Subject: Left hand for our humanoid robot

We build humanoid robots for demonstrations and light handling, and need a five-fingered left hand about the size of an adult's, with a small bench stand. We expect to take 200 a year.

Each finger must close on its own. The thumb must swing round to meet the fingers and also bend on its own. A full closing or opening stroke, unloaded, should take no more than a second. Five fingertips together carry 2 kg. A finger should press with 6 N at its pad, the thumb with 12 N.

The grip must hold when power is lost, even with 80 N hung on the palm side of one finger, halfway along its first segment. Visitors knock the hands: a fingertip must survive 40 N from front or back, and the thumb tip also from the sides. At switch-on the hand must know how each digit stands without moving anything.

Above its robot mounting the hand may be 205 mm long, up to the middle fingertip. The palm, without the thumb, may be 90 mm wide and 50 mm thick. Please aim for 520 g for the hand with its robot mounting, and 760 g with the stand.

The robot's flange is ISO 9409-1-31.5-4-M5. Supply is 24 V, 43 W continuous, and it shares a four-pin, A-coded M8 connector with the CAN pair. The stand offers the same flange, and bolts to our benches by four M4 screws on a 30 mm circle. We want to take the hand off without disturbing the flange bolts.

All work is indoors, in dry and fairly clean rooms.

---

**What the loads ask of a finger**

Four fingers and a thumb with two motions of its own need six driven axes. The middle finger is the hardest case. Its segments are 48, 23 and 25.5 mm long, and its pad lies 88.5 mm from the knuckle. The payload is mild: 2 kg over five tips is 3.9 N each. The 40 N knock and the 80 N hung without power size the holding parts.

**Fifteen joints from six motors**

A motor at every joint would give the most freedom. The motor that suits these forces is 24 mm long, though, and the little finger's middle segment is 18 mm. Fifteen of them also weigh 162 g before any gears. Cords from the palm are light, but a cord only pulls, so a knock from the other side would be met by a return spring alone.

I choose rigid links. One drive turns the knuckle, and a crossed link in each segment turns the next joint. A finger then has three joints and the thumb a swing and two bends: fifteen in all. The price is that a finger can't wrap freely round an odd shape.

**A grip that needs no power**

An efficient gear train would need a brake on each axis. A lead screw locks itself. M3 × 0.6 has a lead angle of 4.2°, well below the friction angle I expect. It loses most of the power, with an efficiency of about 27%, but the motor runs only while a digit moves or tightens.

Motor and screw in line would reach about 69 mm below the knuckle, into the space of the thumb's swing drive. Side by side, with the gears underneath, they take 45 mm. All six axes share this drive. Its gear case is 7075, and the idler gear runs there in bronze bushes. These are 2 mm across, on 1.2 mm journals: round journals of 2 mm they would cut into the holes for the plate screws' heads.

**From motor to knuckle**

The bought motor is 10 mm across and gives 2.8 mN·m at 0.55 A, which it bears for half the time. Two spur stages, 6:25 and 8:34, make 17.7:1. At 80% gear efficiency the thrust is 2.8 × 17.7 × 0.8 × 2π × 0.27 / 0.6 = 112 N. At 0.9 A, allowed for a second, it is 185 N.

The nut pushes two links on a 7 mm crank, whose shortest working arm is about 5.2 mm. After pin friction and the digit's springs, that leaves 0.53 N·m, or 0.88 N·m at the peak. A stroke of 83° takes 9.3 mm of nut travel. At 21,500 rpm the nut runs at 12 mm/s, so the stroke takes 0.8 s.

In a straight finger the coupled joints move too, so the pad's effective lever is 88.5 + 0.62 × 40.5 + 0.2 × 17.5 = 117 mm. Peak force is 880 / 117 = 7.5 N, before friction in the coupled joints. For the thumb it is 880 / 58 = 15 N.

**Where a knock goes**

The 40 N knock becomes 40 × 117 / 5.2 = 900 N along the screw. The thrust bearing that fits is rated at 590 N static, so it stands on four disc springs. At 355 N they have given their 0.25 mm, and a shoulder of the screw lands on the bronze adjuster, which takes the rest: 545 N on 3.8 mm², or 144 MPa, where hard-drawn phosphor bronze yields above 300. From the nail side the screw's collar bears on a bronze flange: 900 N on 16.6 mm² is 54 MPa. The adjuster is threaded into the housing and also removes the end play.

Each drive link carries 450 N. Its weakest eye has 2.1 mm² of steel, so 214 MPa, which is modest for 301 spring stainless: full hard, it yields at 965 MPa. The longest coupler is the delicate piece. A knock on the nail pushes it with about 520 N, and at 46.2 mm long and 3.1 × 1.5 mm in section it buckles near 770 N. That is why the three longest couplers swell in the middle.

Springs at the knuckles and middle joints keep the drives and couplers on one side of their play.

**A thumb that carries its own drive**

A bending drive in the palm would have to pass its motion through the swing axis. I put it in the thumb's base instead, on a 7075 bracket that swings 85° on a 4 mm shaft. The sixth drive lies across the palm and turns the bracket's crank. A sprung plunger takes up the swing's play and is the open stop. One lead must then cross the moving joint. It is held at both ends of a 67 mm loop, by a rib in the thumb cover and a clip on the frame.

**Palm, wrist and stand**

A milled 7075 frame carries the digits and their loads, so the covers bear only what presses on the palm. Fingers stand at 18.5 mm pitch and are 17.2 mm wide at the root, which leaves 1.3 mm between them.

The hand ends in a 38 mm spigot, held in a flange collar by four radial M3 screws. These release the hand while the M5 flange bolts stay tight. The stand has a shelf with the robot's bolt pattern, and its floor plate has the bench's four M4 threads.

**Making two hundred a year**

Frame, finger blocks, gear cases, segments and bracket are milled from aluminium, which needs no dies and holds the bores true. The four finger blocks are identical. Finger shells split lengthwise, so a cutter reaches the link room. Links are laser-cut from 1.5 mm sheet and their eyes reamed. Screws, shafts and bronze bushes are turned. Covers are printed in ABS with 1.8 mm walls in the palm. Only the NBR fingertip caps justify moulds: 1,000 a year in three shapes.

**Supply, sensing and leads**

The M8 socket sits in the collar's back. A round board in the spigot fuses the 24 V and makes 12 V for the motors. The main board lies behind the drives. A sealed position track beside each nut gives the digit's place at switch-on, without homing. Grip force is judged from motor current, so there is no feeling in the fingertips. Each drive has one plug-in lead.

**Putting it together, and getting back in**

Each digit is built and greased on the bench with its drive. Three screws then hold a finger to the frame, and the thumb to its bracket. Thumb, swing drive and fingers go on first, then the spigot, boards and covers. With the covers and the main board off, a finger comes away backwards as a unit. The thumb's shaft pulls out downwards, so the spigot must come off first; then one set screw frees it, and the swing nut must be wound off its screw.

**Check against the brief**

- Separate fingers, thumb swing and bend: met, six driven axes.
- Stroke within 1 s: met by calculation, 0.8 s unloaded. The swing is longest, 9.5 mm, and even 0.2 A of drag slows it only by 0.2 × 5.2 / 12 = 9%.
- Payload 2 kg: to be tested. It asks 3.9 N a tip, against 530 / 117 = 4.5 N calculated at rated current.
- Pad force 6 N and thumb 12 N: 7.5 and 15 N calculated at peak current; to be tested, since both rest on assumed friction.
- 80 N without power: 80 × 24 / 5.2 = 370 N on a self-locking screw; to be tested, also with worn and greased threads.
- Knock of 40 N: to be tested. From the side, the thumb's puts 40 × 85 / 5.2 = 650 N along the swing screw. The longest coupler has a margin of only about 1.5.
- Position at switch-on: met, since each track reads 11 mm and no nut travels more than 9.5 mm.
- Size: met, 186 mm from the collar's upper edge to the middle fingertip; palm 79 mm wide and 45 mm thick.
- Mass: missed. I estimate 565 g for the hand and 805 g with the stand. The six metal drives are the largest share. Motor plates and gear covers of bronze would add about 7.6 cm³ × 6 g/cm³ = 46 g, so they are 7075. That still leaves the hand 45 g too heavy, with or without the stand: can the buyer accept this?
- Supply: to be tested. Six motors at rated current take 40 W, or about 43 W through the converter, which leaves no margin. Short peaks reach 53 W, and the controller must then limit the sum of the currents. Does the robot's supply bear such peaks? If not, the limit must fall from 4 A to 3.3 A.
- Flange, connector, bench holes and removal: met. The collar has four M5 screws on 31.5 mm, the four-pin M8 A socket bears 3 A against 1.8 A, and the floor has M4 threads on 30 mm. Four radial screws and one inner plug free the hand.
- Dry indoor use: met with closed gear cases, sealed tracks and open joints, which would not suit dust or water.

Other weak spots are the thumb lead's flexing life and the plunger spring, whose estimated fatigue safety is only 1.26. Before release the buyer must name the number of strokes, and both parts must be cycled that often. A digit also pushes open more weakly than it closes, because the screw's collar then rubs on bronze.

design.py (build123d, millimetres) builds the pieces and their assembly, and ends with product, the parts list, where each made piece names the folder of its shop programs. Its other words: bodies: what moves as one, the first standing still; joins: how the copies of a body hold; joints: a tree, each at 0 in the pose drawn; loops: pins that close a linkage; couples: gears, screws, belts and cables; followers: pushed along until they touch; springs: their two ends; order: each copy with the way it comes from, and how far; show: about six seconds of the product at work; yearly: how many are made in a year; spec: the ratings, loads, sizes and flows of such a product; drives: what moves each axis; tools: tool points with their payload; harnesses: wires and cables with their ends, holds and runs, cut to length. Part 1 of 3:

FILE: design.py
"""Five-finger linkage robot hand, left, on its stand: six lead-screw drives move fifteen joints."""
import cmath
import functools
import math
from bisect import bisect
from collections import namedtuple
from itertools import accumulate

from build123d import *


# ---------------------------------------------------------------- stand and wrist
STAND_D, STAND_EDGE = 56, 2
STAND_TOP = 89
STAND_BORE, STAND_SHELF, STAND_RECESS, STAND_NOTCH = 46, 7, 45.3, 16
FLOOR_D, FLOOR_T, FLOOR_PILOT = 68, 3, 1.5
FLOOR_PCD, FLOOR_THREAD, BENCH_PCD = 51, 6, 30  # four M3 hold the floor, four M4 bolt it to a bench
# The collar is the adapter to a robot's tool flange, ISO 9409-1-31.5-4-M5; a shelf in the stand has the robot's side of it.
TOOL_FACE, TOOL_FLOOR, TOOL_PCD, TOOL_PILOT_D, TOOL_PILOT_H, TOOL_CLEAR, TOOL_HEAD = 62, 4, 31.5, 20, 2.5, 5.5, 9
CLOCK_D, CLOCK_L, CLOCK_OUT, CLOCK_SLOT = 5, 28, 4, 5.1  # one pin clocks the collar on the flange and the hand in the collar
SPIGOT_D, SPIGOT_BORE, SPIGOT_END, CEILING = 38, 32, 84, 97
SOCKET_Z, SOCKET_SEAT, SOCKET_FACE_D, SOCKET_D, SOCKET_PITCH = 75, 21.5, 14.5, 10, 0.75  # M8 A-coded socket (IEC 61076-2-104) in the collar's back
COLLAR_D, WRIST, COLLAR_SCREW_Z, COLLAR_SEAT = 45, 100, 93.5, 22.3
DECK, DECK_D = 102, 40.6  # the spigot's head centres the covers
FEED_HOLE, FEED_D = (0, 9.3), 12.5
LEG_SCREWS, LEG_DOWEL = [(-1.5, -5.5), (8, -9.8), (6.5, -1.5)], (-2, -11)
M3_CLEAR, LEG_THREAD, DOWEL_DEEP = 3.2, 6, 3.5
SINK_D, M3_SINK = 3.8, 5.5  # ISO 14581 heads, M2 and M3
POWER_D, POWER_HOLES, POWER_INLET = 31, [(-12.5, 0), (12.5, 0)], (0, -9.9)
BOARD_T, STANDOFF_L, POWER_POST_L, LID_POST_L, LID_T, LID_WINDOW = 1.0, 12, 4, 6, 1.5, (13.2, 6.6)
POWER_Z = CEILING - POWER_POST_L

# ---------------------------------------------------------------- drive, in the frame of its knuckle
# X is the knuckle's axis, +Y the back of the hand, +Z the way to the fingertip.
RUN, PRESS, END_PLAY = 0.03, 0.02, 0.1  # play of a running fit, grip of a press fit, room at a loose pin's ends
LEAD_IN = 0.3
REAMER_ROOM = 0.55  # the drill goes this far past the reamer in a blind hole
BLOCK_W, BARREL_R, BARREL_SLOT, BARREL_SLOT_Z = 11.6, 7.7, 2.6, -1
FOOT_W, FOOT_Y, FOOT_TOP, FOOT_BLEND = 15, -11, -8.4, 2.5
MOUNT_X, MOUNT_Z = 4.25, -11
FOOT_END, THUMB_FOOT_Y, HEEL_Z = -12.8, -9.8, -41.5  # a third screw holds each digit by its motor plate
BLOCK_END, HOUSING_TOP, WALL_TOP = -37, -25.7, -6.9
CRADLE_Y, FOOT_BACK, WALL_Y, BACK_Y, BACK_R = -2.7, -3, 7.6, 11.7, 5
SCREW_Y, SCREW_D, SCREW_PITCH, SCREW_TOP = 6, 3, 0.6, -10.1  # M3 x 0.6 lead screw, which locks itself at its 4.2 degrees
SCREW_COLLAR_D, SCREW_COLLAR, SCREW_ROOT, SCREW_RELIEF, NECK_D = 5.6, 1, 2.2, 0.9, 3.19  # the upper journal's bush is reamed 3.2, and lets the thread through when pressed in
TAIL_D, TAIL_END, SCREW_FLAT = 2, -43.3, 0.75  # the screw's lower journal, with the gear's flat
# A load on the pad presses the screw's collar on an F3-8M, which stands on disc springs; a load on the nail pulls it against the flange of its bush.
THRUST_D, THRUST_H, THRUST_WASHER, SEAT_D, ROOF_T, SCREW_FLANGE_D, SCREW_FLANGE_T = 8, 3.5, 1, 8.5, 1.5, 6, 0.6
# Four DIN 2093 A8, two pairs face to face. At 355 N they have given their stroke, and the screw's shoulder lands on the adjuster: a knock goes round the balls.
DISC_D, DISC_BORE, DISC_T, DISC_CONE, DISC_PRELOAD, DISC_STROKE = 8, 4.2, 0.4, 0.2, 0.01, 0.25
# The adjuster is screwed into the housing until the end play is gone and the screw just drags (15 N, 4 N mm), and is set with threadlocker.
ADJUSTER_D, ADJUSTER_PITCH, ADJUSTER_T, ADJUSTER_BOSS, ADJUSTER_HUB, ADJUSTER_NOSE, ADJUSTER_RANGE, ADJUSTER_DEEP = 9, 0.5, 2.4, 1.6, 4, 3.5, 0.3, 3.8  # M9 x 0.5
SPANNER_HOLES, SPANNER_D, SPANNER_DEEP = [(-3, 0), (3, 0)], 1, 1.2
MOTOR_Y, MOTOR_D, MOTOR_L, MOTOR_NOSE, NOSE_L, MOTOR_SHAFT, CRADLE_D = -4.5, 10, 24, 4, 1.5, 0.8, 10.4
MOTOR_SCREWS, MOTOR_THREAD, MOTOR_CLEAR, MOTOR_SINK, MOTOR_HEAD_D = [(-3.8, 0), (3.8, 0)], 2.1, 1.3, 2.7, 2.3  # two M1.2 in the motor's face, sunk with the rims of their heads
LEAD_X, LEAD_Z = 6.4, 20.6  # where the leads leave the brush cap
# Two spur stages, 17.7 to 1: teeth, profile shift, the z of the lower and the upper face, and by how many modules the tips are shortened.
Gear = namedtuple("Gear", "teeth shift low high short", defaults=[0])
MODULE, BACKLASH = 0.3, 0.015  # each gear's share of the backlash
MOTOR_PINION, IDLER_WHEEL = Gear(6, 0.6, -41.6, -39.5, 0.24), Gear(25, -0.6, -41.5, -39.7)
IDLER_PINION, SCREW_GEAR = Gear(8, 0.6, -43.75, IDLER_WHEEL.low, 0.2), Gear(34, -0.6, -43.6, -41.7)
IDLER_D, IDLER_BUSH_D, IDLER_JOURNAL, IDLER_SEAT, IDLER_HUB, GEAR_HUB, GEAR_PLAY, KEY_PLAY = 1.2, 2, 1.5, 2.5, 3.5, 4.3, 0.05, 0.02  # thin journals, so that their bushes fit beside the plate screws' heads
PLATE_T, PLATE_W, PLATE_BACK, PLATE_SCREWS, PLATE_HEAD_DEEP = 2.5, 13, 12.3, [(-4.05, 1.5), (4.05, 1.5)], 1.7  # the cap screws' heads lie under the gear room's floor
GEAR_ROOM, GEAR_WALL, GEAR_CORNER, HEEL_Y, PILLAR, PILLAR_D = 4.3, 0.8, 1.1, -6.1, (4.6, -1.7), 2.6  # the plate's wall and heel shut the gears in, and carry their cover
GEAR_COVER_T, GEAR_COVER_SCREWS, GEAR_COVER_PEGS, PLATE_PEG_L = 1.5, [(-3.9, -7.5), (3.9, -7.5)], [(0, -8), PILLAR], 1.2
PEG_SLOT_L = 2.3  # the first peg places the gear cover; the second clocks it in a slot, which takes up the scatter of their distance
COVER_SINK, COVER_HEAD_D = 3.6, 3  # ISO 15065 countersink, and the ISO 7046 M1.6 head that lies in it
MOUNT_DEEP, PLATE_SCREW_DEEP, SHELL_THREAD = 4.5, 4.3, 3.4  # depths of threads
NUT_D, NUT_W, NUT_JOURNAL, CHANNEL_W, CHANNEL_R, CHANNEL_TOP = 6, 5, 3, 8.4, 1.6, -4.4
CHANNEL_Y = SCREW_Y - NUT_D / 2 - 0.1
# A wiper on the nut presses on a sealed membrane potentiometer in the channel's floor, so that each axis knows its place at power-up.
TRACK_W, TRACK_T, TRACK_L, TRACK_Y, TRACK_END = 5, 0.5, 14, 1.7, -24.8
TRACK_GROOVE, TRACK_GROOVE_TOP, TRACK_LEAD, TRACK_HOLE, WIPER_PEG, WIPER_DEEP = TRACK_W + 0.4, -9.5, (2.7, -24), 2.4, 1.2, 0.7
CRANK, CRANK_OPEN = 7, -40
CRANK_ROOM = [(14, WALL_TOP), (0.7, WALL_TOP, 2.1), (3.7, -1.6, 3), (3.7, 0.5, 3), (2.65, 2.6, 2.1), (2.65, 6.7, 2.1), (14, 8)]  # its floor stops the finger 2 degrees past open
DRIVE_LINK, SWING_LINK, LINK_T, LINK_W, EYE_R, DRIVE_EYE_R = 17, 14.5, 1.5, 2.4, 1.7, 2.2
BELLY_W, BELLY_FROM, BELLY_TAPER = 3.1, 5, 5  # the three longest couplers swell in the middle, against buckling
DRIVE_LINK_X = NUT_W / 2 + 0.1 + LINK_T / 2
PIN_D, DRIVE_PIN_D, PIVOT_D = 2, 2.5, 3  # the pins of all links are hardened ISO 8734 m6 dowels
KNUCKLE_PIN_L, DRIVE_PIN_L, SLEEVE_L, ANCHOR_PIN_L, LINK_PIN_L = 15, 12, 9.4, 10, 6
BUSH_D, BUSH_L, BUSH_PROUD = 4, 2.4, 0.05  # a tongue's bushes stand out of it and take its side thrust
BUSH_CLOSES = 0.01  # a bush is bored this much over size, and closes by as much when it is pressed in
TIP_PIN_D, TIP_PIN_L, TIP_BUSH_D, TIP_BORE = 2.5, 12, 3.5, 2.54  # the bush has its running play on the largest m6 pin
# Link pins as (radius, angle from +Y towards +Z) about the joint that they stand beside.
COUPLER_ANCHOR, COUPLER_PIN = (4.6, 75), (4.4, 148)
TIP_ANCHOR, TIP_PIN = (3.8, 88), (4.3, 146)
# A torsion spring in each knuckle presses the drive pin open, and keeps links, nut and screw on one side of their play.
COIL_D, COIL_WIRE, COIL_PITCH, COIL_TURNS, COIL_PRELOAD = 4.85, 0.6, 0.61, 11, 95  # 13 N mm open, 24 N mm closed
COIL_FOOT, COIL_KNEE, COIL_SHIN, COIL_SLANT = 4.8, 1.5, 6.4, 28  # one leg lies on the pocket's floor, the other slants in between the links
POCKET_W, POCKET_LOW, POCKET_TOP, POCKET_Y, POCKET_R = 7.8, -3.3, 3, -5, 1.1
# A spring across each finger's middle joint does the same for the coupler.
SPRING_PIN, SPRING_Y, SPRING_BELOW = (3.9, -56), 4.9, 27.6  # its pins in the tongue and in shell B
SPRING_D, SPRING_WIRE, SPRING_COILS, SPRING_FREE, SPRING_L = 3, 0.45, 39, 22.2, 26.6  # 2.8 N open, 6.1 N closed
SPRING_SLOT, SPRING_SLOT_Z, SPRING_BOSS_R, SPRING_WALL, SPRING_SEAT = 3.5, -1, 1.8, 1, 4.4

# ---------------------------------------------------------------- digits
PITCH, INDEX_X, KNUCKLE_Y = 18.5, -26.4, 1.5
FINGER_RANGE, THUMB_RANGE, SWING_RANGE = 83, 65, 85
# proximal and middle length, where the fork's notch ends, shell screws (y, z), angles of the open joints
Size = namedtuple("Size", "proximal middle notch screws rest")
PLAIN = Size(45.5, 21.5, 31, [(-4.3, 15.5), (-4.3, 21.5)], (7, 3, 2))
LONG = Size(48, 23, 35.5, [(-4.3, 15.5), (-4.3, 21.5)], (7, 3, 2))
SHORT = Size(40.5, 18, 26.5, [(-4.3, 15), (-4.3, 21)], (7, 3, 2))
THUMB = Size(29, 0, 20, [(-5.7, 11), (-5.7, 15.8), (5.5, 15.3)], (-4, -4, 0))
# name, size, height of the knuckle, how far it is bent
FINGERS = [("index", PLAIN, 187.5, 0), ("middle", LONG, 190.5, 0), ("ring", PLAIN, 188.5, 2), ("little", SHORT, 185, 0)]
# Skin rows: height (a share of the length, for the proximal segments), half width, palm side, back.
PROXIMAL_ROWS = [(-0.35, 8.6, -8.3, 9.7), (0, 8.6, -8.3, 9.6), (0.12, 8.4, -8.1, 9.2), (0.3, 7.4, -7.5, 8.2), (0.55, 6.7, -7, 7.3), (0.8, 6.5, -6.5, 6.8), (1.2, 6.4, -6, 6.3)]
THUMB_ROWS = [(-0.35, 8.6, -8.4, 9.7), (0, 8.6, -8.4, 9.6), (0.25, 8.5, -8.4, 9), (0.6, 7.8, -8.2, 8), (1, 7.1, -7.6, 7), (1.2, 6.8, -7.3, 6.6)]
FLAT, FULL = 2, 2.5  # half width of the flat band on front and back; fullness of the flanks
CHEEK_R, CHEEK_AT, CHEEK_X, BROW_Z, NAPE_Z = 8.6, (0.6, -0.3), BLOCK_W / 2 + 0.1, 12.3, 5
TONGUE_W, FORK_W, LINK_SLOT = 7, 7.2, 2
FORK_R, FORK_END, TONGUE_R, TIP_R, SHOULDER_Z, NOTCH_Z = 4.4, 5.5, 5.6, 5, 6.3, 11.3
SHELL_WALL, BOSS_R, HEAD_X, PIVOT_HEAD_X, DRIVE_BOSS_X = 1.3, 1.7, 3.6, 5.3, 4.25
CLEAR_D, HEAD_D, PIVOT_HEAD_D = 1.8, 3.2, 3.5  # holes for M1.6 screws and their heads
TUNNEL_D, TUNNEL_Y, TUNNEL_Z = 6, 0.1, 5.8  # the tip link's way through the middle phalanx
MIDDLE_ROOT, MIDDLE_END, SHOULDER_EDGE, TIP_FORK_R = (6.5, -6.1, 6.1), (6.1, -5.6, 5.6), 1.6, 3.9
SLOT_TOP, CORE_SLOT_Z, TIP_FRONT, THUMB_TIP_FRONT = [(-7, 4.6), (7, 8)], 4.6, -5.6, -7.6
NOTCH_FLOOR, ANCHOR_SWEEP, ANCHOR_SLOT = 3.8, (0, 87), 2.2
CAP_EDGE, CAP_GROOVE, CAP_GROOVE_DEEP = 0.8, 0.5, 0.25
# half width, palm side, back, start, tip, where the tip lies across, pitch and number of grooves, height of the bevel at its base and the half width under it
Cap = namedtuple("Cap", "w front back start tip tip_y pitch grooves bevel neck")
FINGER_CAP = Cap(6.8, -6.3, 5.7, 5.6, 25.5, 1.5, 1.1, 14, 2, 5.1)
SMALL_CAP = Cap(6.3, -5.9, 5.4, 5.6, 23.5, 1.5, 1.1, 12, 2, 5.1)
THUMB_CAP = Cap(7.8, -9, 6.6, 5.7, 27, 1.5, 1.7, 10, 1.2, 7)
STUB = [(-3.8, 0), (-3.8, 10.5, 5), (-1, 19.5, 1), (2.4, 19.5, 1), (3.4, 10.5, 5), (3.4, 0)]

# ---------------------------------------------------------------- thumb base
SWING_X, SWING_Y, SWING_OPEN, SWING_NOW = -13, -12, 5, 6.5
THUMB_U, THUMB_Z, THUMB_RISE = 54.5, 156.5, 47
ARM_W, ARM_LOW, ARM_TOP, ARM_SLOT, ARM_SLOT_END = 8, 118.5, 128.5, 1.9, 3.5
SWING_Z, SET_SCREW_Z = 130, ARM_LOW + 3.5  # heights of the swing screw and of the shaft's set screw
SWING_SHIFT = DRIVE_LINK - SWING_LINK
LUG_R, LUG_LOW, LUG_HIGH, SWING_SHAFT_L, CRANK_EYE_R = 5.8, 117, 136.3, 26.5, 2.5
BEARING_BORE, BEARING_D, BEARING_W, INNER_D, FLANGE_D, FLANGE_T = 4, 6, 4, 5.4, 7.5, 1  # two flanged bronze bushes, 34 MPa under a knock across the thumb
SWING_SHAFT_D, HUB_BORE, SET_SCREW_GROOVE = BEARING_BORE - RUN, BEARING_BORE - PRESS, 2.2  # the shaft is a push fit in the hub, so that the thumb comes off
# A sprung plunger in the frame presses on the crank and takes up the swing's play; bottomed, it is the stop 2 degrees past open.
PLUNGER_D, PLUNGER_BORE, PLUNGER_L, PLUNGER_FACE, PLUNGER_VENT, PLUNGER_AT, PLUNGER_FLOOR = 8, 6.9, 20.5, 1, 1, (-3.3, 120.8), 14.7
THROAT_D, THROAT, THROAT_WEB = 3.2, (5.45, -35.4), 1.9  # a hollow between hub and eye, as radius and angle from the crank: the plunger bears on the eye over the whole swing
SWING_SPRING_D, SWING_SPRING_WIRE, SWING_SPRING_COILS, SWING_SPRING_FREE = 6.6, 0.7, 21, 44  # 13.8 N and 700 MPa open, 8.4 N and 430 MPa swung in: a safety of 1.26 for millions of strokes
RELIEF_D, RELIEF_W = 3.7, 1.1  # run-out for the grinding wheel under the shaft's head
HUB_TOP, SHAFT_HEAD_Z = LUG_HIGH - FLANGE_T - END_PLAY, LUG_LOW + FLANGE_T - BEARING_W - RELIEF_W
SPINE_OUT, SPINE_ROOT, HEAD_W, HEAD_END = -12, -15.5, 13, -13.8
SPINE, SPINE_SLOT_Z, COVER_ROOM = [(SPINE_OUT, -22), (-13, -35), (SPINE_ROOT, -39), (SPINE_ROOT, -44)], -30.5, 0.3  # the bracket's spine deepens towards the arm to bear the static load, and its root stands out of the cover
# Thumb cover rows, in the knuckle's frame: height, half width, palm side, back.
THUMB_COVER_ROWS = [(-53, 2.5, -3, 5), (-52.2, 5, -6.5, 8.2), (-50.3, 7.2, -9.8, 11.3), (-47, 9, -12.6, 13.5), (-42, 10.3, -14.2, 14.1), (-32, 11.2, -14.6, 14.1), (-20, 11.5, -14.6, 13.7), (-14, 11.5, -14.6, 13.3), (-8, 11.4, -14, 12.7), (1, 11.2, -11, 11.8)]
THUMB_MOUTH, THUMB_MOUTH_R = [(-16, -8.5), (-11, -6.7), (-7, -7.2), (-1.5, -9.3), (6, -7.4), (9.5, -3.5), (15, -2.5)], 1.8
HOOD_Y, HOOD_NOTCH_Y = -7.5, -9.9  # the cover's nose hoods the foot, and is notched for the carrier; it stands fuller over the bracket's screws
HOOD_BEVEL, HOOD_LIP_R = ((11, -10.2, -11), (7, -1.3, 4.5)), 9.6  # a point of the bevel between hood and flank, and the way it faces; the wall is thicker under it
THUMB_COVER_FULL, THUMB_WALL = (3.6, 2.4), 1.5
THUMB_COVER_SCREWS, THUMB_PEGS, PEG_D = [(0, -49), (10.3, -9.6)], [(4.8, -12), (-0.2, -29.5)], 2.5
THUMB_LEAD_Z, THUMB_GRIP = -36.2, (7, 5, -33.7)  # where the lead leaves the cover, and the rib that grips it

# ---------------------------------------------------------------- palm
# Rows: height, left, right, depth of the palm side at left, middle and right, back, fullness of front and back.
PALM_ROWS = [(100, -22.5, 22.5, 22.5, 22.5, 22.5, 22.5, 2, 2), (106, -23, 23.3, 22.3, 22.2, 22.3, 22.5, 2.1, 2.15),
             (113, -24.8, 26.3, 21, 20.7, 21, 22.4, 2.5, 2.6), (121, -27.8, 31.3, 20, 19.3, 20, 22.3, 3.1, 3),
             (131, -31.5, 35.6, 20.5, 18.2, 19.5, 22, 3.8, 3.5), (145, -35.6, 38.4, 22, 16.8, 19, 21.5, 5, 4.2),
             (160, -37.2, 39.7, 21.5, 15.3, 18, 20.5, 6, 4.2), (175, -38, 40.2, 17.5, 14.6, 16.5, 18, 7, 4.9), (188, -38, 40.6, 15.5, 14.4, 15.5, 15.2, 7, 7)]
COVER_WALL = 1.8
RIM = [(-45, 176.3), (-8, 178.3), (48, 173.5)]
RIM_RISE, RIM_BLEND, RIM_R = [(-30, 170), (-1.5, 170), (3.5, 185.5), (30, 185.5)], 3, 1.2
WINDOW_X, WINDOW_LOW, WINDOW_TOP, WINDOW_R, WINDOW_EDGE, SILL_Z = -8.5, 109, 145, 6, 1.2, 107
GROOVE_FIRST, GROOVE_PITCH, GROOVES, GROOVE_W, GROOVE_DEEP, GROOVE_END = 113.3, 6.6, 10, 1.2, 0.5, -12
GROOVE_START, GROOVE_STAGGER = -2.5, 0.9  # beside the window each groove starts further left than the one below; above it they run round the corner
COVER_SCREWS = [(-16.2, 106), (16.2, 106), (INDEX_X + 1.5 * PITCH, 166)]
PALM_SCREWS = [(INDEX_X + 0.5 * PITCH, 155), (INDEX_X + 2.5 * PITCH, 155)]
POST_D, COVER_SEATS = 5.6, (6, 6, 13)  # where the bosses of the two covers meet
COVER_LAND, THUMB_LANDS = 13, (5.2, 4.2)  # lands where screw holes would run out in a feather edge
FLANK_SCREW, FLANK_HEAD_X = (4.5, 166), -37.3  # a sunk screw in the thumb's side ties the back cover to a tab of the palm cover
FLANK_SEAT, FLANK_TAB_ROOT, INSERT_L = -35.5, -5, 3
POST_HOLE, POST_THREAD, COVER_CLEAR = 6.3, 4, 2.3
WEB_BACK = KNUCKLE_Y + FOOT_Y
WEB_FRONT, FRAME_FRONT, FRAME_BACK = WEB_BACK - 2.5, -14, 2
FRAME_LEFT, LEG_RIGHT, BODY_LOW, BODY_TOP = -5, 13, 122.5, 141.3
GUSSET_Z = 113  # a gusset from the leg to the body closes the plunger's bore
RIB_W, RIB_BACK, RIBS = 3, -2.5, [(INDEX_X + 1.5 * PITCH, 162), (INDEX_X + 2.5 * PITCH, 152)]  # between the drives, and how high they reach
FRAME_RIGHT = SWING_X - BLOCK_END - SWING_SHIFT
HEEL_PAD, PAD_Y, TRACK_WAY, TRACK_NOTCH = (8, 4), KNUCKLE_Y + THUMB_FOOT_Y, 137.6, 3.6  # pads under the motor plates; top and width of the notch for the swing track's leads
MAIN_HOLES = [(-2, 138.7), (19.5, 138.7)]
POST_SEAT, POST_SEAT_Z = 2.3, 136  # a ledge under the standoffs keeps the board 0.5 off the gear cases
MAIN_Y = POST_SEAT + STANDOFF_L
MAIN_OUTLINE = [(-16.3, 119), (17.3, 119), (24.5, 129), (24.5, 153), (-21.5, 153), (-21.5, 129)]
CLIP_SCREWS, CLIP_EYE, CLIP_T, LEAD_D = [(0, 110.5), (8, 110.5)], (-10, 110.5), 3, 2.4
# Sockets of the main board: reference and x; the fingers' on its top edge, the others on its lower edge
MAIN_SOCKETS = {"index": ("J1", -15.5), "middle": ("J2", -5.5), "ring": ("J3", 8.5), "little": ("J4", 18.5), "thumb": ("J5", -12), "swing": ("J6", 13), "power": ("J7", 0.5)}


# ================================================================ sketching aids
def polar(radius, angle):
    return radius * math.cos(math.radians(angle)), radius * math.sin(math.radians(angle))


def between(rows, z):
    """A row at any height, on smooth curves that pass through the given rows and never overshoot them."""
    k = min(max(bisect([r[0] for r in rows], z) - 1, 0), len(rows) - 2)
    rate = lambda i, c: (rows[i + 1][c] - rows[i][c]) / (rows[i + 1][0] - rows[i][0])

    def slope(i, c):
        p, q = rate(max(i - 1, 0), c), rate(min(i, len(rows) - 2), c)
        return 2 * p * q / (p + q) if p * q > 0 else 0

    h = rows[k + 1][0] - rows[k][0]
    t = (z - rows[k][0]) / h
    return [(1 + 2 * t) * (1 - t) ** 2 * rows[k][c] + t * (1 - t) ** 2 * h * slope(k, c) + t * t * (3 - 2 * t) * rows[k + 1][c] + t * t * (t - 1) * h * slope(k + 1, c) for c in range(1, len(rows[0]))]


def steps(a, b, count):
    return [a + (b - a) * k / count for k in range(count + 1)]


def arch(width, height, full, count):
    """Evenly spaced points (-1 to 1, 0 to 1) on half a superellipse of that half width and height; full may differ from end to end."""
    power = lambda t: 2 / (full[t > math.pi / 2] if isinstance(full, tuple) else full)
    fine = [(-math.copysign(abs(math.cos(t)) ** power(t), math.cos(t)), abs(math.sin(t)) ** power(t)) for t in steps(0, math.pi, 600)]
    run = [0, *accumulate(math.hypot((b[0] - a[0]) * width, (b[1] - a[1]) * height) for a, b in zip(fine, fine[1:]))]
    spots = [(bisect(run, s) - 1, s) for s in steps(0, run[-1], count)[1:-1]]
    return [(-1, 0), *(tuple(a + (b - a) * (s - run[i]) / (run[i + 1] - run[i]) for a, b in zip(fine[i], fine[i + 1])) for i, s in spots), (1, 0)]


def bow(points, way):
    """A spline that leaves its first point along way and comes back against it."""
    points = [Vector(p) for p in points]
    step = Vector(way) * (points[1] - points[0]).length
    return Edge.make_spline(points, [step, -step], parameters=list(range(len(points))), scale=False)


def oval(z, w, front, back, flat=0, full=FULL):
    """A digit's section: two full flanks, and between them a flat band on front and back."""
    mid, half = (front + back) / 2, (back - front) / 2
    edges = [bow([(side * (flat + (w - flat) * v), mid + half * u, z) for u, v in arch(half, w - flat, full, 10)[::side]], (side, 0, 0)) for side in (1, -1)]
    if flat:
        edges = [edges[0], Edge.make_line(edges[0] @ 1, edges[1] @ 0), edges[1], Edge.make_line(edges[1] @ 1, edges[0] @ 0)]
    return Wire(edges)


def outline(*corners):
    """A face through corners (a, b) or (a, b, radius)."""
    points = [c[:2] for c in corners]
    turn = sum(a[0] * b[1] - a[1] * b[0] for a, b in zip(points, points[1:] + points[:1]))
    with BuildSketch() as sketch:
        Polygon(*(points if turn > 0 else points[::-1]), align=None)
        for a, b, *radius in corners:
            if radius:
                fillet(sketch.vertices().sort_by_distance((a, b, 0))[0], radius[0])
    return sketch.sketch


def discs(d, *centres):
    with BuildSketch() as sketch:
        with Locations(*(centres or [(0, 0)])):
            Circle(d / 2)
    return sketch.sketch


def arc_slot(radius, start, end, width):
    with BuildSketch() as sketch:
        SlotArc(Edge.make_three_point_arc(*(polar(radius, a) for a in (start, (start + end) / 2, end))), width)
    return sketch.sketch


def along_x(sketch, a, b, mode=Mode.ADD):
    """Extrudes a side view (y, z) from x = a to b."""
    return extrude(Plane.YZ.offset(min(a, b)) * sketch, abs(b - a), dir=(1, 0, 0), mode=mode)


def along_y(sketch, a, b, mode=Mode.ADD):
    """Extrudes a front view (x, z) from y = a to b."""
    return extrude(Plane.XZ.offset(-min(a, b)) * sketch, abs(b - a), dir=(0, 1, 0), mode=mode)


def along_z(sketch, a, b, mode=Mode.ADD):
    """Extrudes a plan (x, y) from z = a to b."""
    return extrude(Plane.XY.offset(min(a, b)) * sketch, abs(b - a), dir=(0, 0, 1), mode=mode)


def turned(*profile):
    """A solid of revolution about Z from (diameter, z) corners."""
    with BuildPart() as part:
        revolve(Plane.XZ * outline(*[(d / 2, z) for d, z in profile]), Axis.Z)
    return part.part


def box(a0, b0, a1, b1, radius=0):
    return outline(*[(a, b, radius) if radius else (a, b) for a, b in ((a0, b0), (a1, b0), (a1, b1), (a0, b1))])


def facing(at, way):
    """The place whose Z points that way."""
    return Plane(tuple(at), z_dir=tuple(way)).location


CUT, KEEP = Mode.SUBTRACT, Mode.INTERSECT


def lead_in(d, at, out):
    """Chamfers the mouth of a bore that opens that way."""
    add(facing(at, out) * turned((0, 0), (d + 2 * LEAD_IN, 0), (d - 2 * LEAD_IN, -2 * LEAD_IN), (0, -2 * LEAD_IN)), mode=CUT)


# ================================================================ linkages
def spot(pin, turn=0):
    return cmath.rect(pin[0], math.radians(pin[1] + turn))


def link_length(anchor, length, pin, rest, next_rest):
    """Between the eyes of the crossed link in a segment of that length, to a tenth."""
    return round(abs(1j * length + spot(pin, next_rest) - spot(anchor, -rest)), 1)


def coupler_length(size):
    return link_length(COUPLER_ANCHOR, size.proximal, COUPLER_PIN, *size.rest[:2])


def tip_link_length(size):
    return link_length(TIP_ANCHOR, size.middle, TIP_PIN, *size.rest[1:])


def link_place(a, b, x=0):
    """A link lies with one eye at a and the other at b, both given as y + z j."""
    return Pos(x, a.real, a.imag) * Rot(math.degrees(cmath.phase(b - a)), 0, 0) * Plane.YZ.location


def four_bar(anchor, length, pin, link, angle):
    """In a segment that stands at that angle: the next joint's angle, and the place of the crossed link."""
    a = spot(anchor, -angle)
    reach = a - 1j * length
    turn = cmath.phase(reach) - math.acos((pin[0] ** 2 + abs(reach) ** 2 - link ** 2) / (2 * pin[0] * abs(reach)))
    return (math.degrees(turn) - pin[1] + 180) % 360 - 180, link_place(a, 1j * length + cmath.rect(pin[0], turn))


def nut_height(bend, link=DRIVE_LINK):
    pin = spot((CRANK, CRANK_OPEN), bend)
    return pin.imag - math.sqrt(link ** 2 - (pin.real - SCREW_Y) ** 2)


def drive_pin_at(size):
    return polar(CRANK, CRANK_OPEN - size.rest[0])


# ================================================================ drive pieces
SEAT_Z = HOUSING_TOP - ROOF_T
SEAT_DEEP, COLLAR_Z = SEAT_Z - BLOCK_END, SEAT_Z - SCREW_FLANGE_T - SCREW_COLLAR
DISC_RISE = DISC_CONE - DISC_PRELOAD / 2
ADJUSTER_TOP = COLLAR_Z - THRUST_H - 2 * (2 * DISC_T + DISC_RISE)
STOP_Z = ADJUSTER_TOP + ADJUSTER_BOSS
TAIL_Z = STOP_Z + DISC_STROKE - DISC_PRELOAD


def block(foot_y):
    """Knuckle barrel, foot, motor cradle, nut channel and bearing housing in one piece."""
    blend = (FOOT_BLEND,) if -BARREL_R - foot_y > FOOT_BLEND else ()
    with BuildPart() as part:
        with BuildSketch(mode=Mode.PRIVATE) as side:
            Circle(BARREL_R)
            add(outline((0, 0), (-BARREL_R, 0), (-BARREL_R, FOOT_TOP + (0 if blend else 2), *blend), (foot_y, FOOT_TOP), (foot_y, FOOT_END), (CRADLE_Y, FOOT_END, 1.6), (CRADLE_Y, BLOCK_END),
                        (BACK_Y + 1, BLOCK_END), (BACK_Y + 1, HOUSING_TOP), (WALL_Y, HOUSING_TOP, 2.5), (WALL_Y, WALL_TOP), (0, WALL_TOP)))
            add(outline(*CRANK_ROOM), mode=CUT)
        along_x(side.sketch, -BLOCK_W / 2, BLOCK_W / 2)
        along_z(outline((-BLOCK_W / 2, -20), (BLOCK_W / 2, -20), (BLOCK_W / 2, BACK_Y, BACK_R), (-BLOCK_W / 2, BACK_Y, BACK_R)), BLOCK_END, BARREL_R + 1, KEEP)
        along_x(box(foot_y, FOOT_END, FOOT_BACK, FOOT_TOP), -FOOT_W / 2, FOOT_W / 2)
        along_z(discs(CRADLE_D, (0, MOTOR_Y)), BLOCK_END, FOOT_END, CUT)
        along_y(outline((-CHANNEL_W / 2, CHANNEL_TOP), (-CHANNEL_W / 2, HOUSING_TOP, CHANNEL_R), (CHANNEL_W / 2, HOUSING_TOP, CHANNEL_R), (CHANNEL_W / 2, CHANNEL_TOP)), CHANNEL_Y, BACK_Y, CUT)
        along_y(box(-TRACK_GROOVE / 2, HOUSING_TOP, TRACK_GROOVE / 2, TRACK_GROOVE_TOP, CHANNEL_R), TRACK_Y, CHANNEL_Y, CUT)
        along_x(discs(TRACK_HOLE, TRACK_LEAD), -BLOCK_W, BLOCK_W, CUT)
        along_z(discs(SEAT_D, (0, SCREW_Y)), BLOCK_END, SEAT_Z, CUT)
        along_z(discs(ADJUSTER_D, (0, SCREW_Y)), BLOCK_END, BLOCK_END + ADJUSTER_DEEP, CUT)  # M9 x 0.5
        along_z(discs(BUSH_D, (0, SCREW_Y)), BLOCK_END, HOUSING_TOP, CUT)
        along_x(box(-9, BARREL_SLOT_Z, 9, 12), -BARREL_SLOT / 2, BARREL_SLOT / 2, CUT)
        along_y(box(-POCKET_W / 2, POCKET_LOW, POCKET_W / 2, POCKET_TOP, POCKET_R), POCKET_Y, BACK_Y, CUT)
        along_x(discs(BUSH_D), -BLOCK_W, BLOCK_W, CUT)
        for s in (-1, 1):
            lead_in(BUSH_D, (s * BLOCK_W / 2, 0, 0), (s, 0, 0))
        along_x(discs(PIN_D, polar(*COUPLER_ANCHOR)), -BLOCK_W, BLOCK_W, CUT)
        along_y(discs(2, (-MOUNT_X, MOUNT_Z), (MOUNT_X, MOUNT_Z)), foot_y, foot_y + MOUNT_DEEP, CUT)  # M2
        along_z(discs(1.6, *PLATE_SCREWS), BLOCK_END, BLOCK_END + PLATE_SCREW_DEEP, CUT)  # M1.6
    return part.part


def make_knuckle_block():
    return block(FOOT_Y)


def make_thumb_carrier():
    with BuildPart() as part:
        add(block(THUMB_FOOT_Y))
        along_x(discs(PEG_D, *THUMB_PEGS), -BLOCK_W, BLOCK_W, CUT)
    return part.part


PLATE_END, NOSE_BORE = BLOCK_END - PLATE_T, MOTOR_NOSE + 0.01
GEAR_END = PLATE_END - GEAR_ROOM
HUB_LOW, HUB_HIGH = GEAR_END + GEAR_PLAY, PLATE_END - GEAR_PLAY
PLATE_ARC_Y = PLATE_BACK - PLATE_W / 2


def idler_place():
    """The idler's axis, at the centre distance of each stage; the angles from the motor to it, and from it to the screw."""
    first, second, span = MODULE * (MOTOR_PINION.teeth + IDLER_WHEEL.teeth) / 2, MODULE * (IDLER_PINION.teeth + SCREW_GEAR.teeth) / 2, SCREW_Y - MOTOR_Y
    angle = 90 + math.degrees(math.acos((first ** 2 + span ** 2 - second ** 2) / (2 * first * span)))
    x, y = polar(first, angle)
    return (x, MOTOR_Y + y), angle, math.degrees(math.atan2(span - y, -x))


IDLER, FIRST_MESH, SECOND_MESH = idler_place()


def plate_outline(room=0):
    w = PLATE_W / 2 + room
    return outline((-w, THUMB_FOOT_Y - room, 2), (w, THUMB_FOOT_Y - room, 2), (w, PLATE_ARC_Y), (-w, PLATE_ARC_Y)) + discs(2 * w, (0, PLATE_ARC_Y))


def gear_case_room():
    """What the covers leave free round a motor plate and its gear cover."""
    with BuildPart() as part:
        along_z(plate_outline(COVER_ROOM), GEAR_END - GEAR_COVER_T - COVER_ROOM, BLOCK_END)
    return part.part


def gear_room():
    w = PLATE_W / 2 - GEAR_WALL
    with BuildSketch() as sketch:
        add(box(-w, HEEL_Y, w, PLATE_ARC_Y) + discs(2 * w, (0, PLATE_ARC_Y)) - discs(PILLAR_D, PILLAR))
        fillet(sketch.vertices().filter_by(lambda v: abs(abs(v.X) - w) < 0.01 and v.Y < PLATE_ARC_Y - 1), GEAR_CORNER)
    return sketch.sketch


def make_motor_plate():
    """The gear case: it carries the motor and the idler's upper journal, is centred on the adjuster, and its heel is screwed to the frame."""
    with BuildPart() as part:
        along_z(plate_outline(), GEAR_END, BLOCK_END)
        along_z(gear_room(), GEAR_END, PLATE_END, CUT)
        along_z(discs(PIN_D - 0.01, *GEAR_COVER_PEGS), GEAR_END - PLATE_PEG_L, GEAR_END)
        along_z(discs(NOSE_BORE, (0, MOTOR_Y)) + discs(IDLER_BUSH_D, IDLER) + discs(ADJUSTER_NOSE, (0, SCREW_Y)), GEAR_END, BLOCK_END, CUT)
        with Locations(*[facing((x, y, PLATE_END), (0, 0, -1)) for x, y in PLATE_SCREWS]):
            CounterBoreHole(CLEAR_D / 2, HEAD_D / 2, PLATE_HEAD_DEEP)
        with Locations(*[facing((x, MOTOR_Y + y, PLATE_END), (0, 0, -1)) for x, y in MOTOR_SCREWS]):
            CounterSinkHole(MOTOR_CLEAR / 2, MOTOR_SINK / 2, counter_sink_angle=90)
        along_z(discs(1.6, *GEAR_COVER_SCREWS), GEAR_END, BLOCK_END, CUT)  # M1.6
        along_y(discs(2, (0, HEEL_Z)), THUMB_FOOT_Y, HEEL_Y, CUT)  # M2
    return part.part


def peg_slot():
    """Round the second peg, and pointing at the first."""
    (x0, y0), (x1, y1) = GEAR_COVER_PEGS
    with BuildSketch() as sketch:
        with Locations((x1, y1)):
            SlotOverall(PEG_SLOT_L, PIN_D, rotation=math.degrees(math.atan2(y1 - y0, x1 - x0)))
    return sketch.sketch


def make_gear_cover():
    """Bears the idler's lower journal, and lies all round on the motor plate's wall: grease stays in and grit out."""
    with BuildPart() as part:
        along_z(plate_outline() - discs(IDLER_BUSH_D, IDLER) - discs(PIN_D, GEAR_COVER_PEGS[0]) - peg_slot(), 0, GEAR_COVER_T)
        with Locations(*[facing((x, y, 0), (0, 0, -1)) for x, y in GEAR_COVER_SCREWS]):
            CounterSinkHole(CLEAR_D / 2, COVER_SINK / 2, counter_sink_angle=90)
    return part.part


THREAD_Z, NECK_JOURNAL, JOURNAL_D, TAIL_JOURNAL = HOUSING_TOP + SCREW_RELIEF, NECK_D - RUN, SCREW_D - RUN, TAIL_D - RUN
LEAD_SCREW = [(SCREW_ROOT, SCREW_TOP), (SCREW_D, SCREW_TOP - 0.4), (SCREW_D, THREAD_Z), (SCREW_ROOT, THREAD_Z), (SCREW_ROOT, HOUSING_TOP), (NECK_JOURNAL, HOUSING_TOP), (NECK_JOURNAL, COLLAR_Z + SCREW_COLLAR),
              (SCREW_COLLAR_D, COLLAR_Z + SCREW_COLLAR), (SCREW_COLLAR_D, COLLAR_Z), (JOURNAL_D, COLLAR_Z), (JOURNAL_D, TAIL_Z), (TAIL_JOURNAL, TAIL_Z),
              (TAIL_JOURNAL, TAIL_END + 0.2), (TAIL_JOURNAL - 0.4, TAIL_END)]
ADJUSTER_LOW, ADJUSTER_END, ADJUSTER_PILOT = ADJUSTER_TOP - ADJUSTER_T, PLATE_END + ADJUSTER_RANGE + END_PLAY, ADJUSTER_NOSE - 0.02
ADJUSTER = [(ADJUSTER_PILOT - 2 * LEAD_IN, ADJUSTER_END), (ADJUSTER_PILOT, ADJUSTER_END + LEAD_IN), (ADJUSTER_PILOT, ADJUSTER_LOW), (ADJUSTER_D - 2 * LEAD_IN, ADJUSTER_LOW), (ADJUSTER_D, ADJUSTER_LOW + LEAD_IN),
            (ADJUSTER_D, ADJUSTER_TOP - LEAD_IN), (ADJUSTER_D - 2 * LEAD_IN, ADJUSTER_TOP), (ADJUSTER_HUB, ADJUSTER_TOP), (ADJUSTER_HUB, STOP_Z)]


def make_lead_screw():
    with BuildPart() as part:
        add(turned((0, SCREW_TOP), *LEAD_SCREW, (0, TAIL_END)))
        along_z(box(SCREW_FLAT, -SCREW_D, SCREW_D, SCREW_D), GEAR_END, ADJUSTER_END, CUT)
    return part.part


def make_thrust_adjuster():
    """Leads the thrust into the housing by its thread. Its boss guides the disc springs and stops the screw, its bore bears the screw's tail, and its nose centres the motor plate."""
    with BuildPart() as part:
        add(turned((TAIL_D, ADJUSTER_END), *ADJUSTER, (TAIL_D, STOP_Z)))
        along_z(discs(SPANNER_D, *SPANNER_HOLES), ADJUSTER_LOW, ADJUSTER_LOW + SPANNER_DEEP, CUT)
    return part.part


def spool(d, width, journal, length):
    """A drum with a journal at each end, on which the drive links turn."""
    half = [(0, length / 2), (journal - 0.3, length / 2), (journal, length / 2 - 0.15), (journal, width / 2), (d - 0.4, width / 2), (d, width / 2 - 0.2)]
    return half + [(d, -z) for d, z in half[::-1]]


NUT = spool(NUT_D, NUT_W, NUT_JOURNAL - RUN, CHANNEL_W - 0.1)


def make_drive_nut():
    with BuildPart() as part:
        add(turned(*NUT))
        along_x(discs(SCREW_D), -NUT_D, NUT_D, CUT)  # M3 x 0.6
        along_y(discs(WIPER_PEG), -NUT_D, WIPER_DEEP - NUT_D / 2, CUT)
    return part.part


def rod(d, length, edge):
    return [(0, length / 2), (d - 2 * edge, length / 2), (d, length / 2 - edge), (d, edge - length / 2), (d - 2 * edge, -length / 2), (0, -length / 2)]


KNUCKLE_PIN, SLEEVE = rod(PIVOT_D - RUN, KNUCKLE_PIN_L, LEAD_IN), rod(PIVOT_D - RUN, SLEEVE_L, 0.15)
SHAFT_GROOVE = [SET_SCREW_Z - SHAFT_HEAD_Z + side * SET_SCREW_GROOVE / 2 for side in (1, -1)]
SWING_SHAFT = [*rod(SWING_SHAFT_D, 2 * SWING_SHAFT_L, 0.4)[:3], (SWING_SHAFT_D, SHAFT_GROOVE[0]), (RELIEF_D, SHAFT_GROOVE[0]), (RELIEF_D, SHAFT_GROOVE[1]), (SWING_SHAFT_D, SHAFT_GROOVE[1]),
               (SWING_SHAFT_D, RELIEF_W), (RELIEF_D, RELIEF_W), (RELIEF_D, 0), (INNER_D, 0), (INNER_D, -FLANGE_T), (0, -FLANGE_T)]


def make_knuckle_pin():
    return turned(*KNUCKLE_PIN)


def make_swing_shaft():
    """Turns with the thumb in the two bushes. The set screw bears in its groove; with that slack it pulls out by its head, and the thumb comes off."""
    return turned(*SWING_SHAFT)


def make_pivot_sleeve():
    with BuildPart() as part:
        add(turned(*SLEEVE))
        along_z(discs(1.6), -SLEEVE_L, SLEEVE_L, CUT)  # M1.6
    return part.part


def bush(bore, d, length, flange=None):
    """The profile of a bronze bush, with a taper at the end that is pressed in first; a flange is given by diameter and thickness."""
    foot = [(d + PRESS, flange[1]), flange, (flange[0], 0)] if flange else [(d + PRESS, 0)]
    return [(d - 0.2, length), (d + PRESS, length - LEAD_IN), *foot, (bore + BUSH_CLOSES, 0), (bore + BUSH_CLOSES, length)]


BUSHES = {"Knuckle bush": bush(PIVOT_D, BUSH_D, BLOCK_W), "Pivot bush": bush(PIVOT_D, BUSH_D, BUSH_L), "Tip bush": bush(TIP_BORE, TIP_BUSH_D, (TONGUE_W - LINK_SLOT) / 2),
          "Idler bush": bush(IDLER_D, IDLER_BUSH_D - PRESS / 2, GEAR_COVER_T),
          "Screw bush": bush(NECK_D, BUSH_D, SCREW_FLANGE_T + ROOF_T, (SCREW_FLANGE_D, SCREW_FLANGE_T)), "Swing bush": bush(BEARING_BORE, BEARING_D, BEARING_W, (FLANGE_D, FLANGE_T))}


def make_knuckle_bush():
    """Goes right through the barrel, and is the arbor of the knuckle spring."""
    return turned(*BUSHES["Knuckle bush"])


def make_pivot_bush():
    """Two in the tongue of each middle joint."""
    return turned(*BUSHES["Pivot bush"])


def make_tip_bush():
    return turned(*BUSHES["Tip bush"])


def make_screw_bush():
    """The lead screw's upper journal; its flange takes the thrust of opening, and a knock on the nail at 54 MPa."""
    return turned(*BUSHES["Screw bush"])


def make_idler_bush():
    """One in the motor plate and one in the gear cover, pressed in with half the usual grip, since the plate's wall beside it is thin."""
    return turned(*BUSHES["Idler bush"])


def make_swing_bush():
    return turned(*BUSHES["Swing bush"])


def tip_d(gear):
    return MODULE * (gear.teeth + 2 * (1 + gear.shift - gear.short))


def gear_outline(gear):
    """Involute teeth of 20 degrees, one of them on +X."""
    pitch, pressure, tip = MODULE * gear.teeth / 2, math.radians(20), tip_d(gear) / 2
    base, root = pitch * math.cos(pressure), pitch + (gear.shift - 1.25) * MODULE
    foot, thick = max(base, root), MODULE * (math.pi / 2 + 2 * gear.shift * math.tan(pressure)) - BACKLASH
    rings = [foot, pitch, tip] if root < base < pitch < tip - MODULE else [foot, tip]  # a pinion's flank takes two arcs
    involute = lambda a: math.tan(a) - a
    half = lambda r: math.degrees(thick / (2 * pitch) + involute(pressure) - involute(math.acos(min(base / r, 1))))
    with BuildSketch() as sketch:
        with BuildLine():
            for a in steps(0, 360, gear.teeth)[:-1]:
                for side in (-1, 1):
                    if root < base:
                        Line(polar(root, a + side * half(base)), polar(base, a + side * half(base)))
                    for inner, outer in zip(rings, rings[1:]):
                        ThreePointArc(*[polar(r, a + side * half(r)) for r in steps(inner, outer, 2)])
                ThreePointArc(*[polar(tip, a + side * half(tip)) for side in (-1, 0, 1)])
                ThreePointArc(polar(root, a + half(foot)), polar(root, a + 180 / gear.teeth), polar(root, a + 360 / gear.teeth - half(foot)))
        make_face()
    return sketch.sketch


def shaft_section(play):
    return discs(TAIL_JOURNAL + play) - box(SCREW_FLAT + play / 2, -SCREW_D, SCREW_D, SCREW_D)


def make_screw_gear():
    """Slides on the lead screw's flat, and lifts off once the gear cover is away."""
    with BuildPart() as part:
        along_z(gear_outline(SCREW_GEAR), SCREW_GEAR.low, SCREW_GEAR.high)
        along_z(discs(GEAR_HUB), HUB_LOW, HUB_HIGH)
        along_z(shaft_section(KEY_PLAY), HUB_LOW, HUB_HIGH, CUT)
    return part.part


def make_idler_wheel():
    with BuildPart() as part:
        along_z(gear_outline(IDLER_WHEEL), IDLER_WHEEL.low, IDLER_WHEEL.high)
        along_z(discs(IDLER_HUB), IDLER_WHEEL.low, HUB_HIGH)
        along_z(discs(IDLER_SEAT - PRESS), IDLER_WHEEL.low, HUB_HIGH, CUT)
    return part.part


IDLER_TOP, IDLER_END = PLATE_END + IDLER_JOURNAL, IDLER_PINION.low - IDLER_JOURNAL


def make_idler_pinion():
    """Cut on its shaft. The teeth run on under the idler wheel, turned down, and bite into its bore as a straight knurl."""
    with BuildPart() as part:
        along_z(discs(IDLER_D - RUN), IDLER_END, IDLER_TOP)
        chamfer(part.edges().filter_by(GeomType.CIRCLE), 0.2)
        along_z(gear_outline(IDLER_PINION) & discs(IDLER_SEAT), IDLER_WHEEL.low, IDLER_WHEEL.high)
        along_z(gear_outline(IDLER_PINION), IDLER_PINION.low, IDLER_PINION.high)
    return part.part


COIL_HALF = COIL_TURNS * COIL_PITCH / 2
COIL_START = math.degrees(math.asin((-POCKET_LOW - COIL_WIRE / 2 - COIL_D / 2 - 0.2) / COIL_FOOT))  # its foot lies in the pocket's round corner
COIL_END = CRANK_OPEN + math.degrees(math.asin((COIL_D + COIL_WIRE + DRIVE_PIN_D) / 2 / CRANK))
COIL_ROOTS = Vector(*polar(COIL_D / 2, COIL_START - 90), -COIL_HALF), Vector(*polar(COIL_D / 2, COIL_END - 90), COIL_HALF)
COIL_BEND = COIL_ROOTS[1] + polar(COIL_KNEE, COIL_END)

COIL_TIPS = COIL_ROOTS[0] - polar(COIL_FOOT, COIL_START), COIL_BEND + Vector(COIL_SHIN, 0, 0).rotate(Axis.Y, COIL_SLANT).rotate(Axis.Z, COIL_END)


def make_knuckle_spring():
    """A torsion spring that winds tighter as the digit closes."""
    with BuildPart() as part:
        with BuildSketch(Plane.XZ):
            with Locations((COIL_D / 2, 0)):
                SlotCenterToCenter(2 * COIL_HALF, COIL_WIRE + 0.04, rotation=90)
        revolve(axis=Axis.Z)
        extrude(facing(COIL_ROOTS[0], COIL_TIPS[0] - COIL_ROOTS[0]) * discs(COIL_WIRE), COIL_FOOT)
        with BuildLine(mode=Mode.PRIVATE) as leg:
            FilletPolyline(COIL_ROOTS[1], COIL_BEND, COIL_TIPS[1], radius=2 * COIL_WIRE)
        sweep(facing(COIL_ROOTS[1], COIL_BEND - COIL_ROOTS[1]) * discs(COIL_WIRE), leg.wire())
    return part.part


def link_outline(length, eye):
    with BuildSketch() as sketch:
        add(box(0, -LINK_W / 2, length, LINK_W / 2))
        add(discs(2 * eye, (0, 0), (length, 0)))
        fillet(sketch.vertices().filter_by(lambda v: abs(abs(v.Y) - LINK_W / 2) < 0.01), 2)
        if length > SHORT.proximal:
            side = [(BELLY_FROM, LINK_W / 2), (BELLY_FROM + BELLY_TAPER, BELLY_W / 2)]
            side += [(length - x, y) for x, y in side[::-1]]
            add(outline(*side, *[(x, -y) for x, y in side[::-1]]))
    return sketch.sketch


def link(length, eye, bores):
    with BuildPart() as part:
        along_z(link_outline(length, eye), -LINK_T / 2, LINK_T / 2)
        along_z(discs(bores[0]) + discs(bores[1], (length, 0)), -LINK_T, LINK_T, CUT)
    return part.part


# between the eyes, radius of the eyes, their bores
DRIVE_EYES, PIN_EYES = (DRIVE_EYE_R, (NUT_JOURNAL, DRIVE_PIN_D + RUN)), (EYE_R, (PIN_D + RUN, PIN_D + RUN))
LINKS = {"Drive link": (DRIVE_LINK, *DRIVE_EYES), "Swing link": (SWING_LINK, *DRIVE_EYES),
         **{name: (coupler_length(size), *PIN_EYES) for name, size in (("Coupler", PLAIN), ("Long coupler", LONG), ("Short coupler", SHORT), ("Thumb coupler", THUMB))},
         **{name: (tip_link_length(size), *PIN_EYES) for name, size in (("Tip link", PLAIN), ("Long tip link", LONG), ("Short tip link", SHORT))}}


def make_drive_link():
    return link(*LINKS["Drive link"])


def make_swing_link():
    return link(*LINKS["Swing link"])


def make_coupler():
    return link(*LINKS["Coupler"])


def make_long_coupler():
    return link(*LINKS["Long coupler"])


def make_short_coupler():
    return link(*LINKS["Short coupler"])


def make_thumb_coupler():
    return link(*LINKS["Thumb coupler"])


def make_tip_link():
    return link(*LINKS["Tip link"])


def make_long_tip_link():
    return link(*LINKS["Long tip link"])


def make_short_tip_link():
    return link(*LINKS["Short tip link"])


# ================================================================ phalanges
def proximal_row(size, z):
    return between(THUMB_ROWS if size is THUMB else PROXIMAL_ROWS, z / size.proximal)


def shell(size, side):
    """Half a proximal phalanx: the half on -X takes the screw heads, the half on +X their threads."""
    length, pin = size.proximal, drive_pin_at(size)
    brow = BROW_Z if size.middle else BARREL_R + 0.8
    front = lambda z: proximal_row(size, z)[1] + SHELL_WALL
    back = lambda z: proximal_row(size, z)[2] - SHELL_WALL
    with BuildPart() as part:
        add(Solid.make_loft([oval(z, *proximal_row(size, z), FLAT) for z in steps(-9, length + FORK_END + 0.4, 12)]))
        with BuildSketch(mode=Mode.PRIVATE) as cheeks:
            add(discs(2 * CHEEK_R, CHEEK_AT))
            add(outline((CHEEK_AT[0] - CHEEK_R, CHEEK_AT[1]), (-10, 9), (-10, length - 9), (-2.9, length + FORK_END, 4), (3.8, length + FORK_END, 4), (11, length - 3.5), (11, 9), (CHEEK_AT[0] + CHEEK_R, CHEEK_AT[1])))
        along_x(cheeks.sketch, 0, side * 10, KEEP)
        with BuildSketch(mode=Mode.PRIVATE) as knuckle_room:
            Circle(BARREL_R + 0.4)
            add(outline((-12, -12), (12, -12), (12, NAPE_Z), (0, NAPE_Z), (0, BARREL_R + 0.4), (-2, BARREL_R + 0.4, 2), (-8, brow), (-12, brow)))
            add(discs(2 * DRIVE_EYE_R, pin), mode=CUT)
        along_x(knuckle_room.sketch, 0, side * CHEEK_X, CUT)
        along_x(discs(5, pin), 0, side * DRIVE_BOSS_X, CUT)
        with BuildSketch(mode=Mode.PRIVATE) as link_room:
            rib, top = size.screws[0][0] + BOSS_R, size.screws[1][1] + BOSS_R + 0.6
            if size.middle:
                inner, until, last = SPRING_Y + SPRING_D / 2 + 0.2, length - SPRING_BELOW, back(length - 6) + SHELL_WALL - SPRING_WALL
            else:
                inner, until, last = size.screws[2][0] - BOSS_R, top, back(length - 6)
            add(outline((rib, 4), (5.6, 4), *([(inner, 9)] if size.middle else [(5, 9), (inner, top - 5)]), (inner, until), (last, length - 6), (last, length - 4.5), (12, length - 4.5), (12, length + 8),
                        (-12, length + 8), (-12, size.notch + FORK_W / 2), (front(size.notch), size.notch + FORK_W / 2), (front(size.notch), size.notch), (rib, top)))
            add(discs(2 * TONGUE_R + 0.8, (0, length)))
        along_x(link_room.sketch, 0, side * FORK_W / 2, CUT)
        if size.middle:
            y, z, r = SPRING_Y, length - SPRING_BELOW, SPRING_BOSS_R
            along_x(discs(2 * r, (y, z)) + box(y, z - r, inner + 0.3, z + r), side * SPRING_SLOT / 2, side * FORK_W / 2)
        along_y(discs(FORK_W, (0, size.notch + FORK_W / 2)), -12, 0, CUT)
        for z, face, deep in ((0, CHEEK_X, KNUCKLE_PIN_L / 2 + END_PLAY), (length, FORK_W / 2, SLEEVE_L / 2)):
            along_x(discs(PIVOT_D, (0, z)), 0, side * deep, CUT)
            lead_in(PIVOT_D, (side * face, 0, z), (-side, 0, 0))
        along_x(discs(CLEAR_D, (0, length)), 0, side * 10, CUT)
        along_x(discs(PIVOT_HEAD_D, (0, length)), side * PIVOT_HEAD_X, side * 10, CUT)
        for pin_name, (d, at, face, deep) in blind_seats(size, side).items():
            along_x(discs(d, at), 0, side * deep, CUT)
            if pin_name != "spring pin":
                along_x(discs(round(d - 0.2, 1), at), 0, side * (deep + REAMER_ROOM), CUT)
            lead_in(d, (side * face, *at), (-side, 0, 0))
        if side < 0:
            along_x(discs(CLEAR_D, *size.screws), 0, -10, CUT)
            along_x(discs(HEAD_D, *size.screws), -HEAD_X, -10, CUT)
        else:
            along_x(discs(1.6, *size.screws), 0, SHELL_THREAD, CUT)  # M1.6
    return part.part


def blind_seats(size, side=1):
    """Diameter, place, mouth and depth of a shell's pin seats: the spring's pin is pressed home in shell B, the others are shut in reamed holes."""
    y, z = polar(*TIP_ANCHOR)
    seats = {"drive pin": (DRIVE_PIN_D + RUN, drive_pin_at(size), DRIVE_BOSS_X, DRIVE_PIN_L / 2 + END_PLAY)}
    if size.middle:
        seats["anchor pin"] = (PIN_D + RUN, (y, size.proximal + z), FORK_W / 2, ANCHOR_PIN_L / 2 + END_PLAY)
    if size.middle and side > 0:
        seats["spring pin"] = (PIN_D - PRESS, (SPRING_Y, size.proximal - SPRING_BELOW), SPRING_SLOT / 2, SPRING_SEAT)
    return seats


def make_shell_a():
    return shell(PLAIN, -1)


def make_shell_b():
    return shell(PLAIN, 1)


def make_long_shell_a():
    return shell(LONG, -1)


def make_long_shell_b():
    return shell(LONG, 1)


def make_short_shell_a():
    return shell(SHORT, -1)


def make_short_shell_b():
    return shell(SHORT, 1)


def make_thumb_shell_a():
    return shell(THUMB, -1)


def make_thumb_shell_b():
    return shell(THUMB, 1)
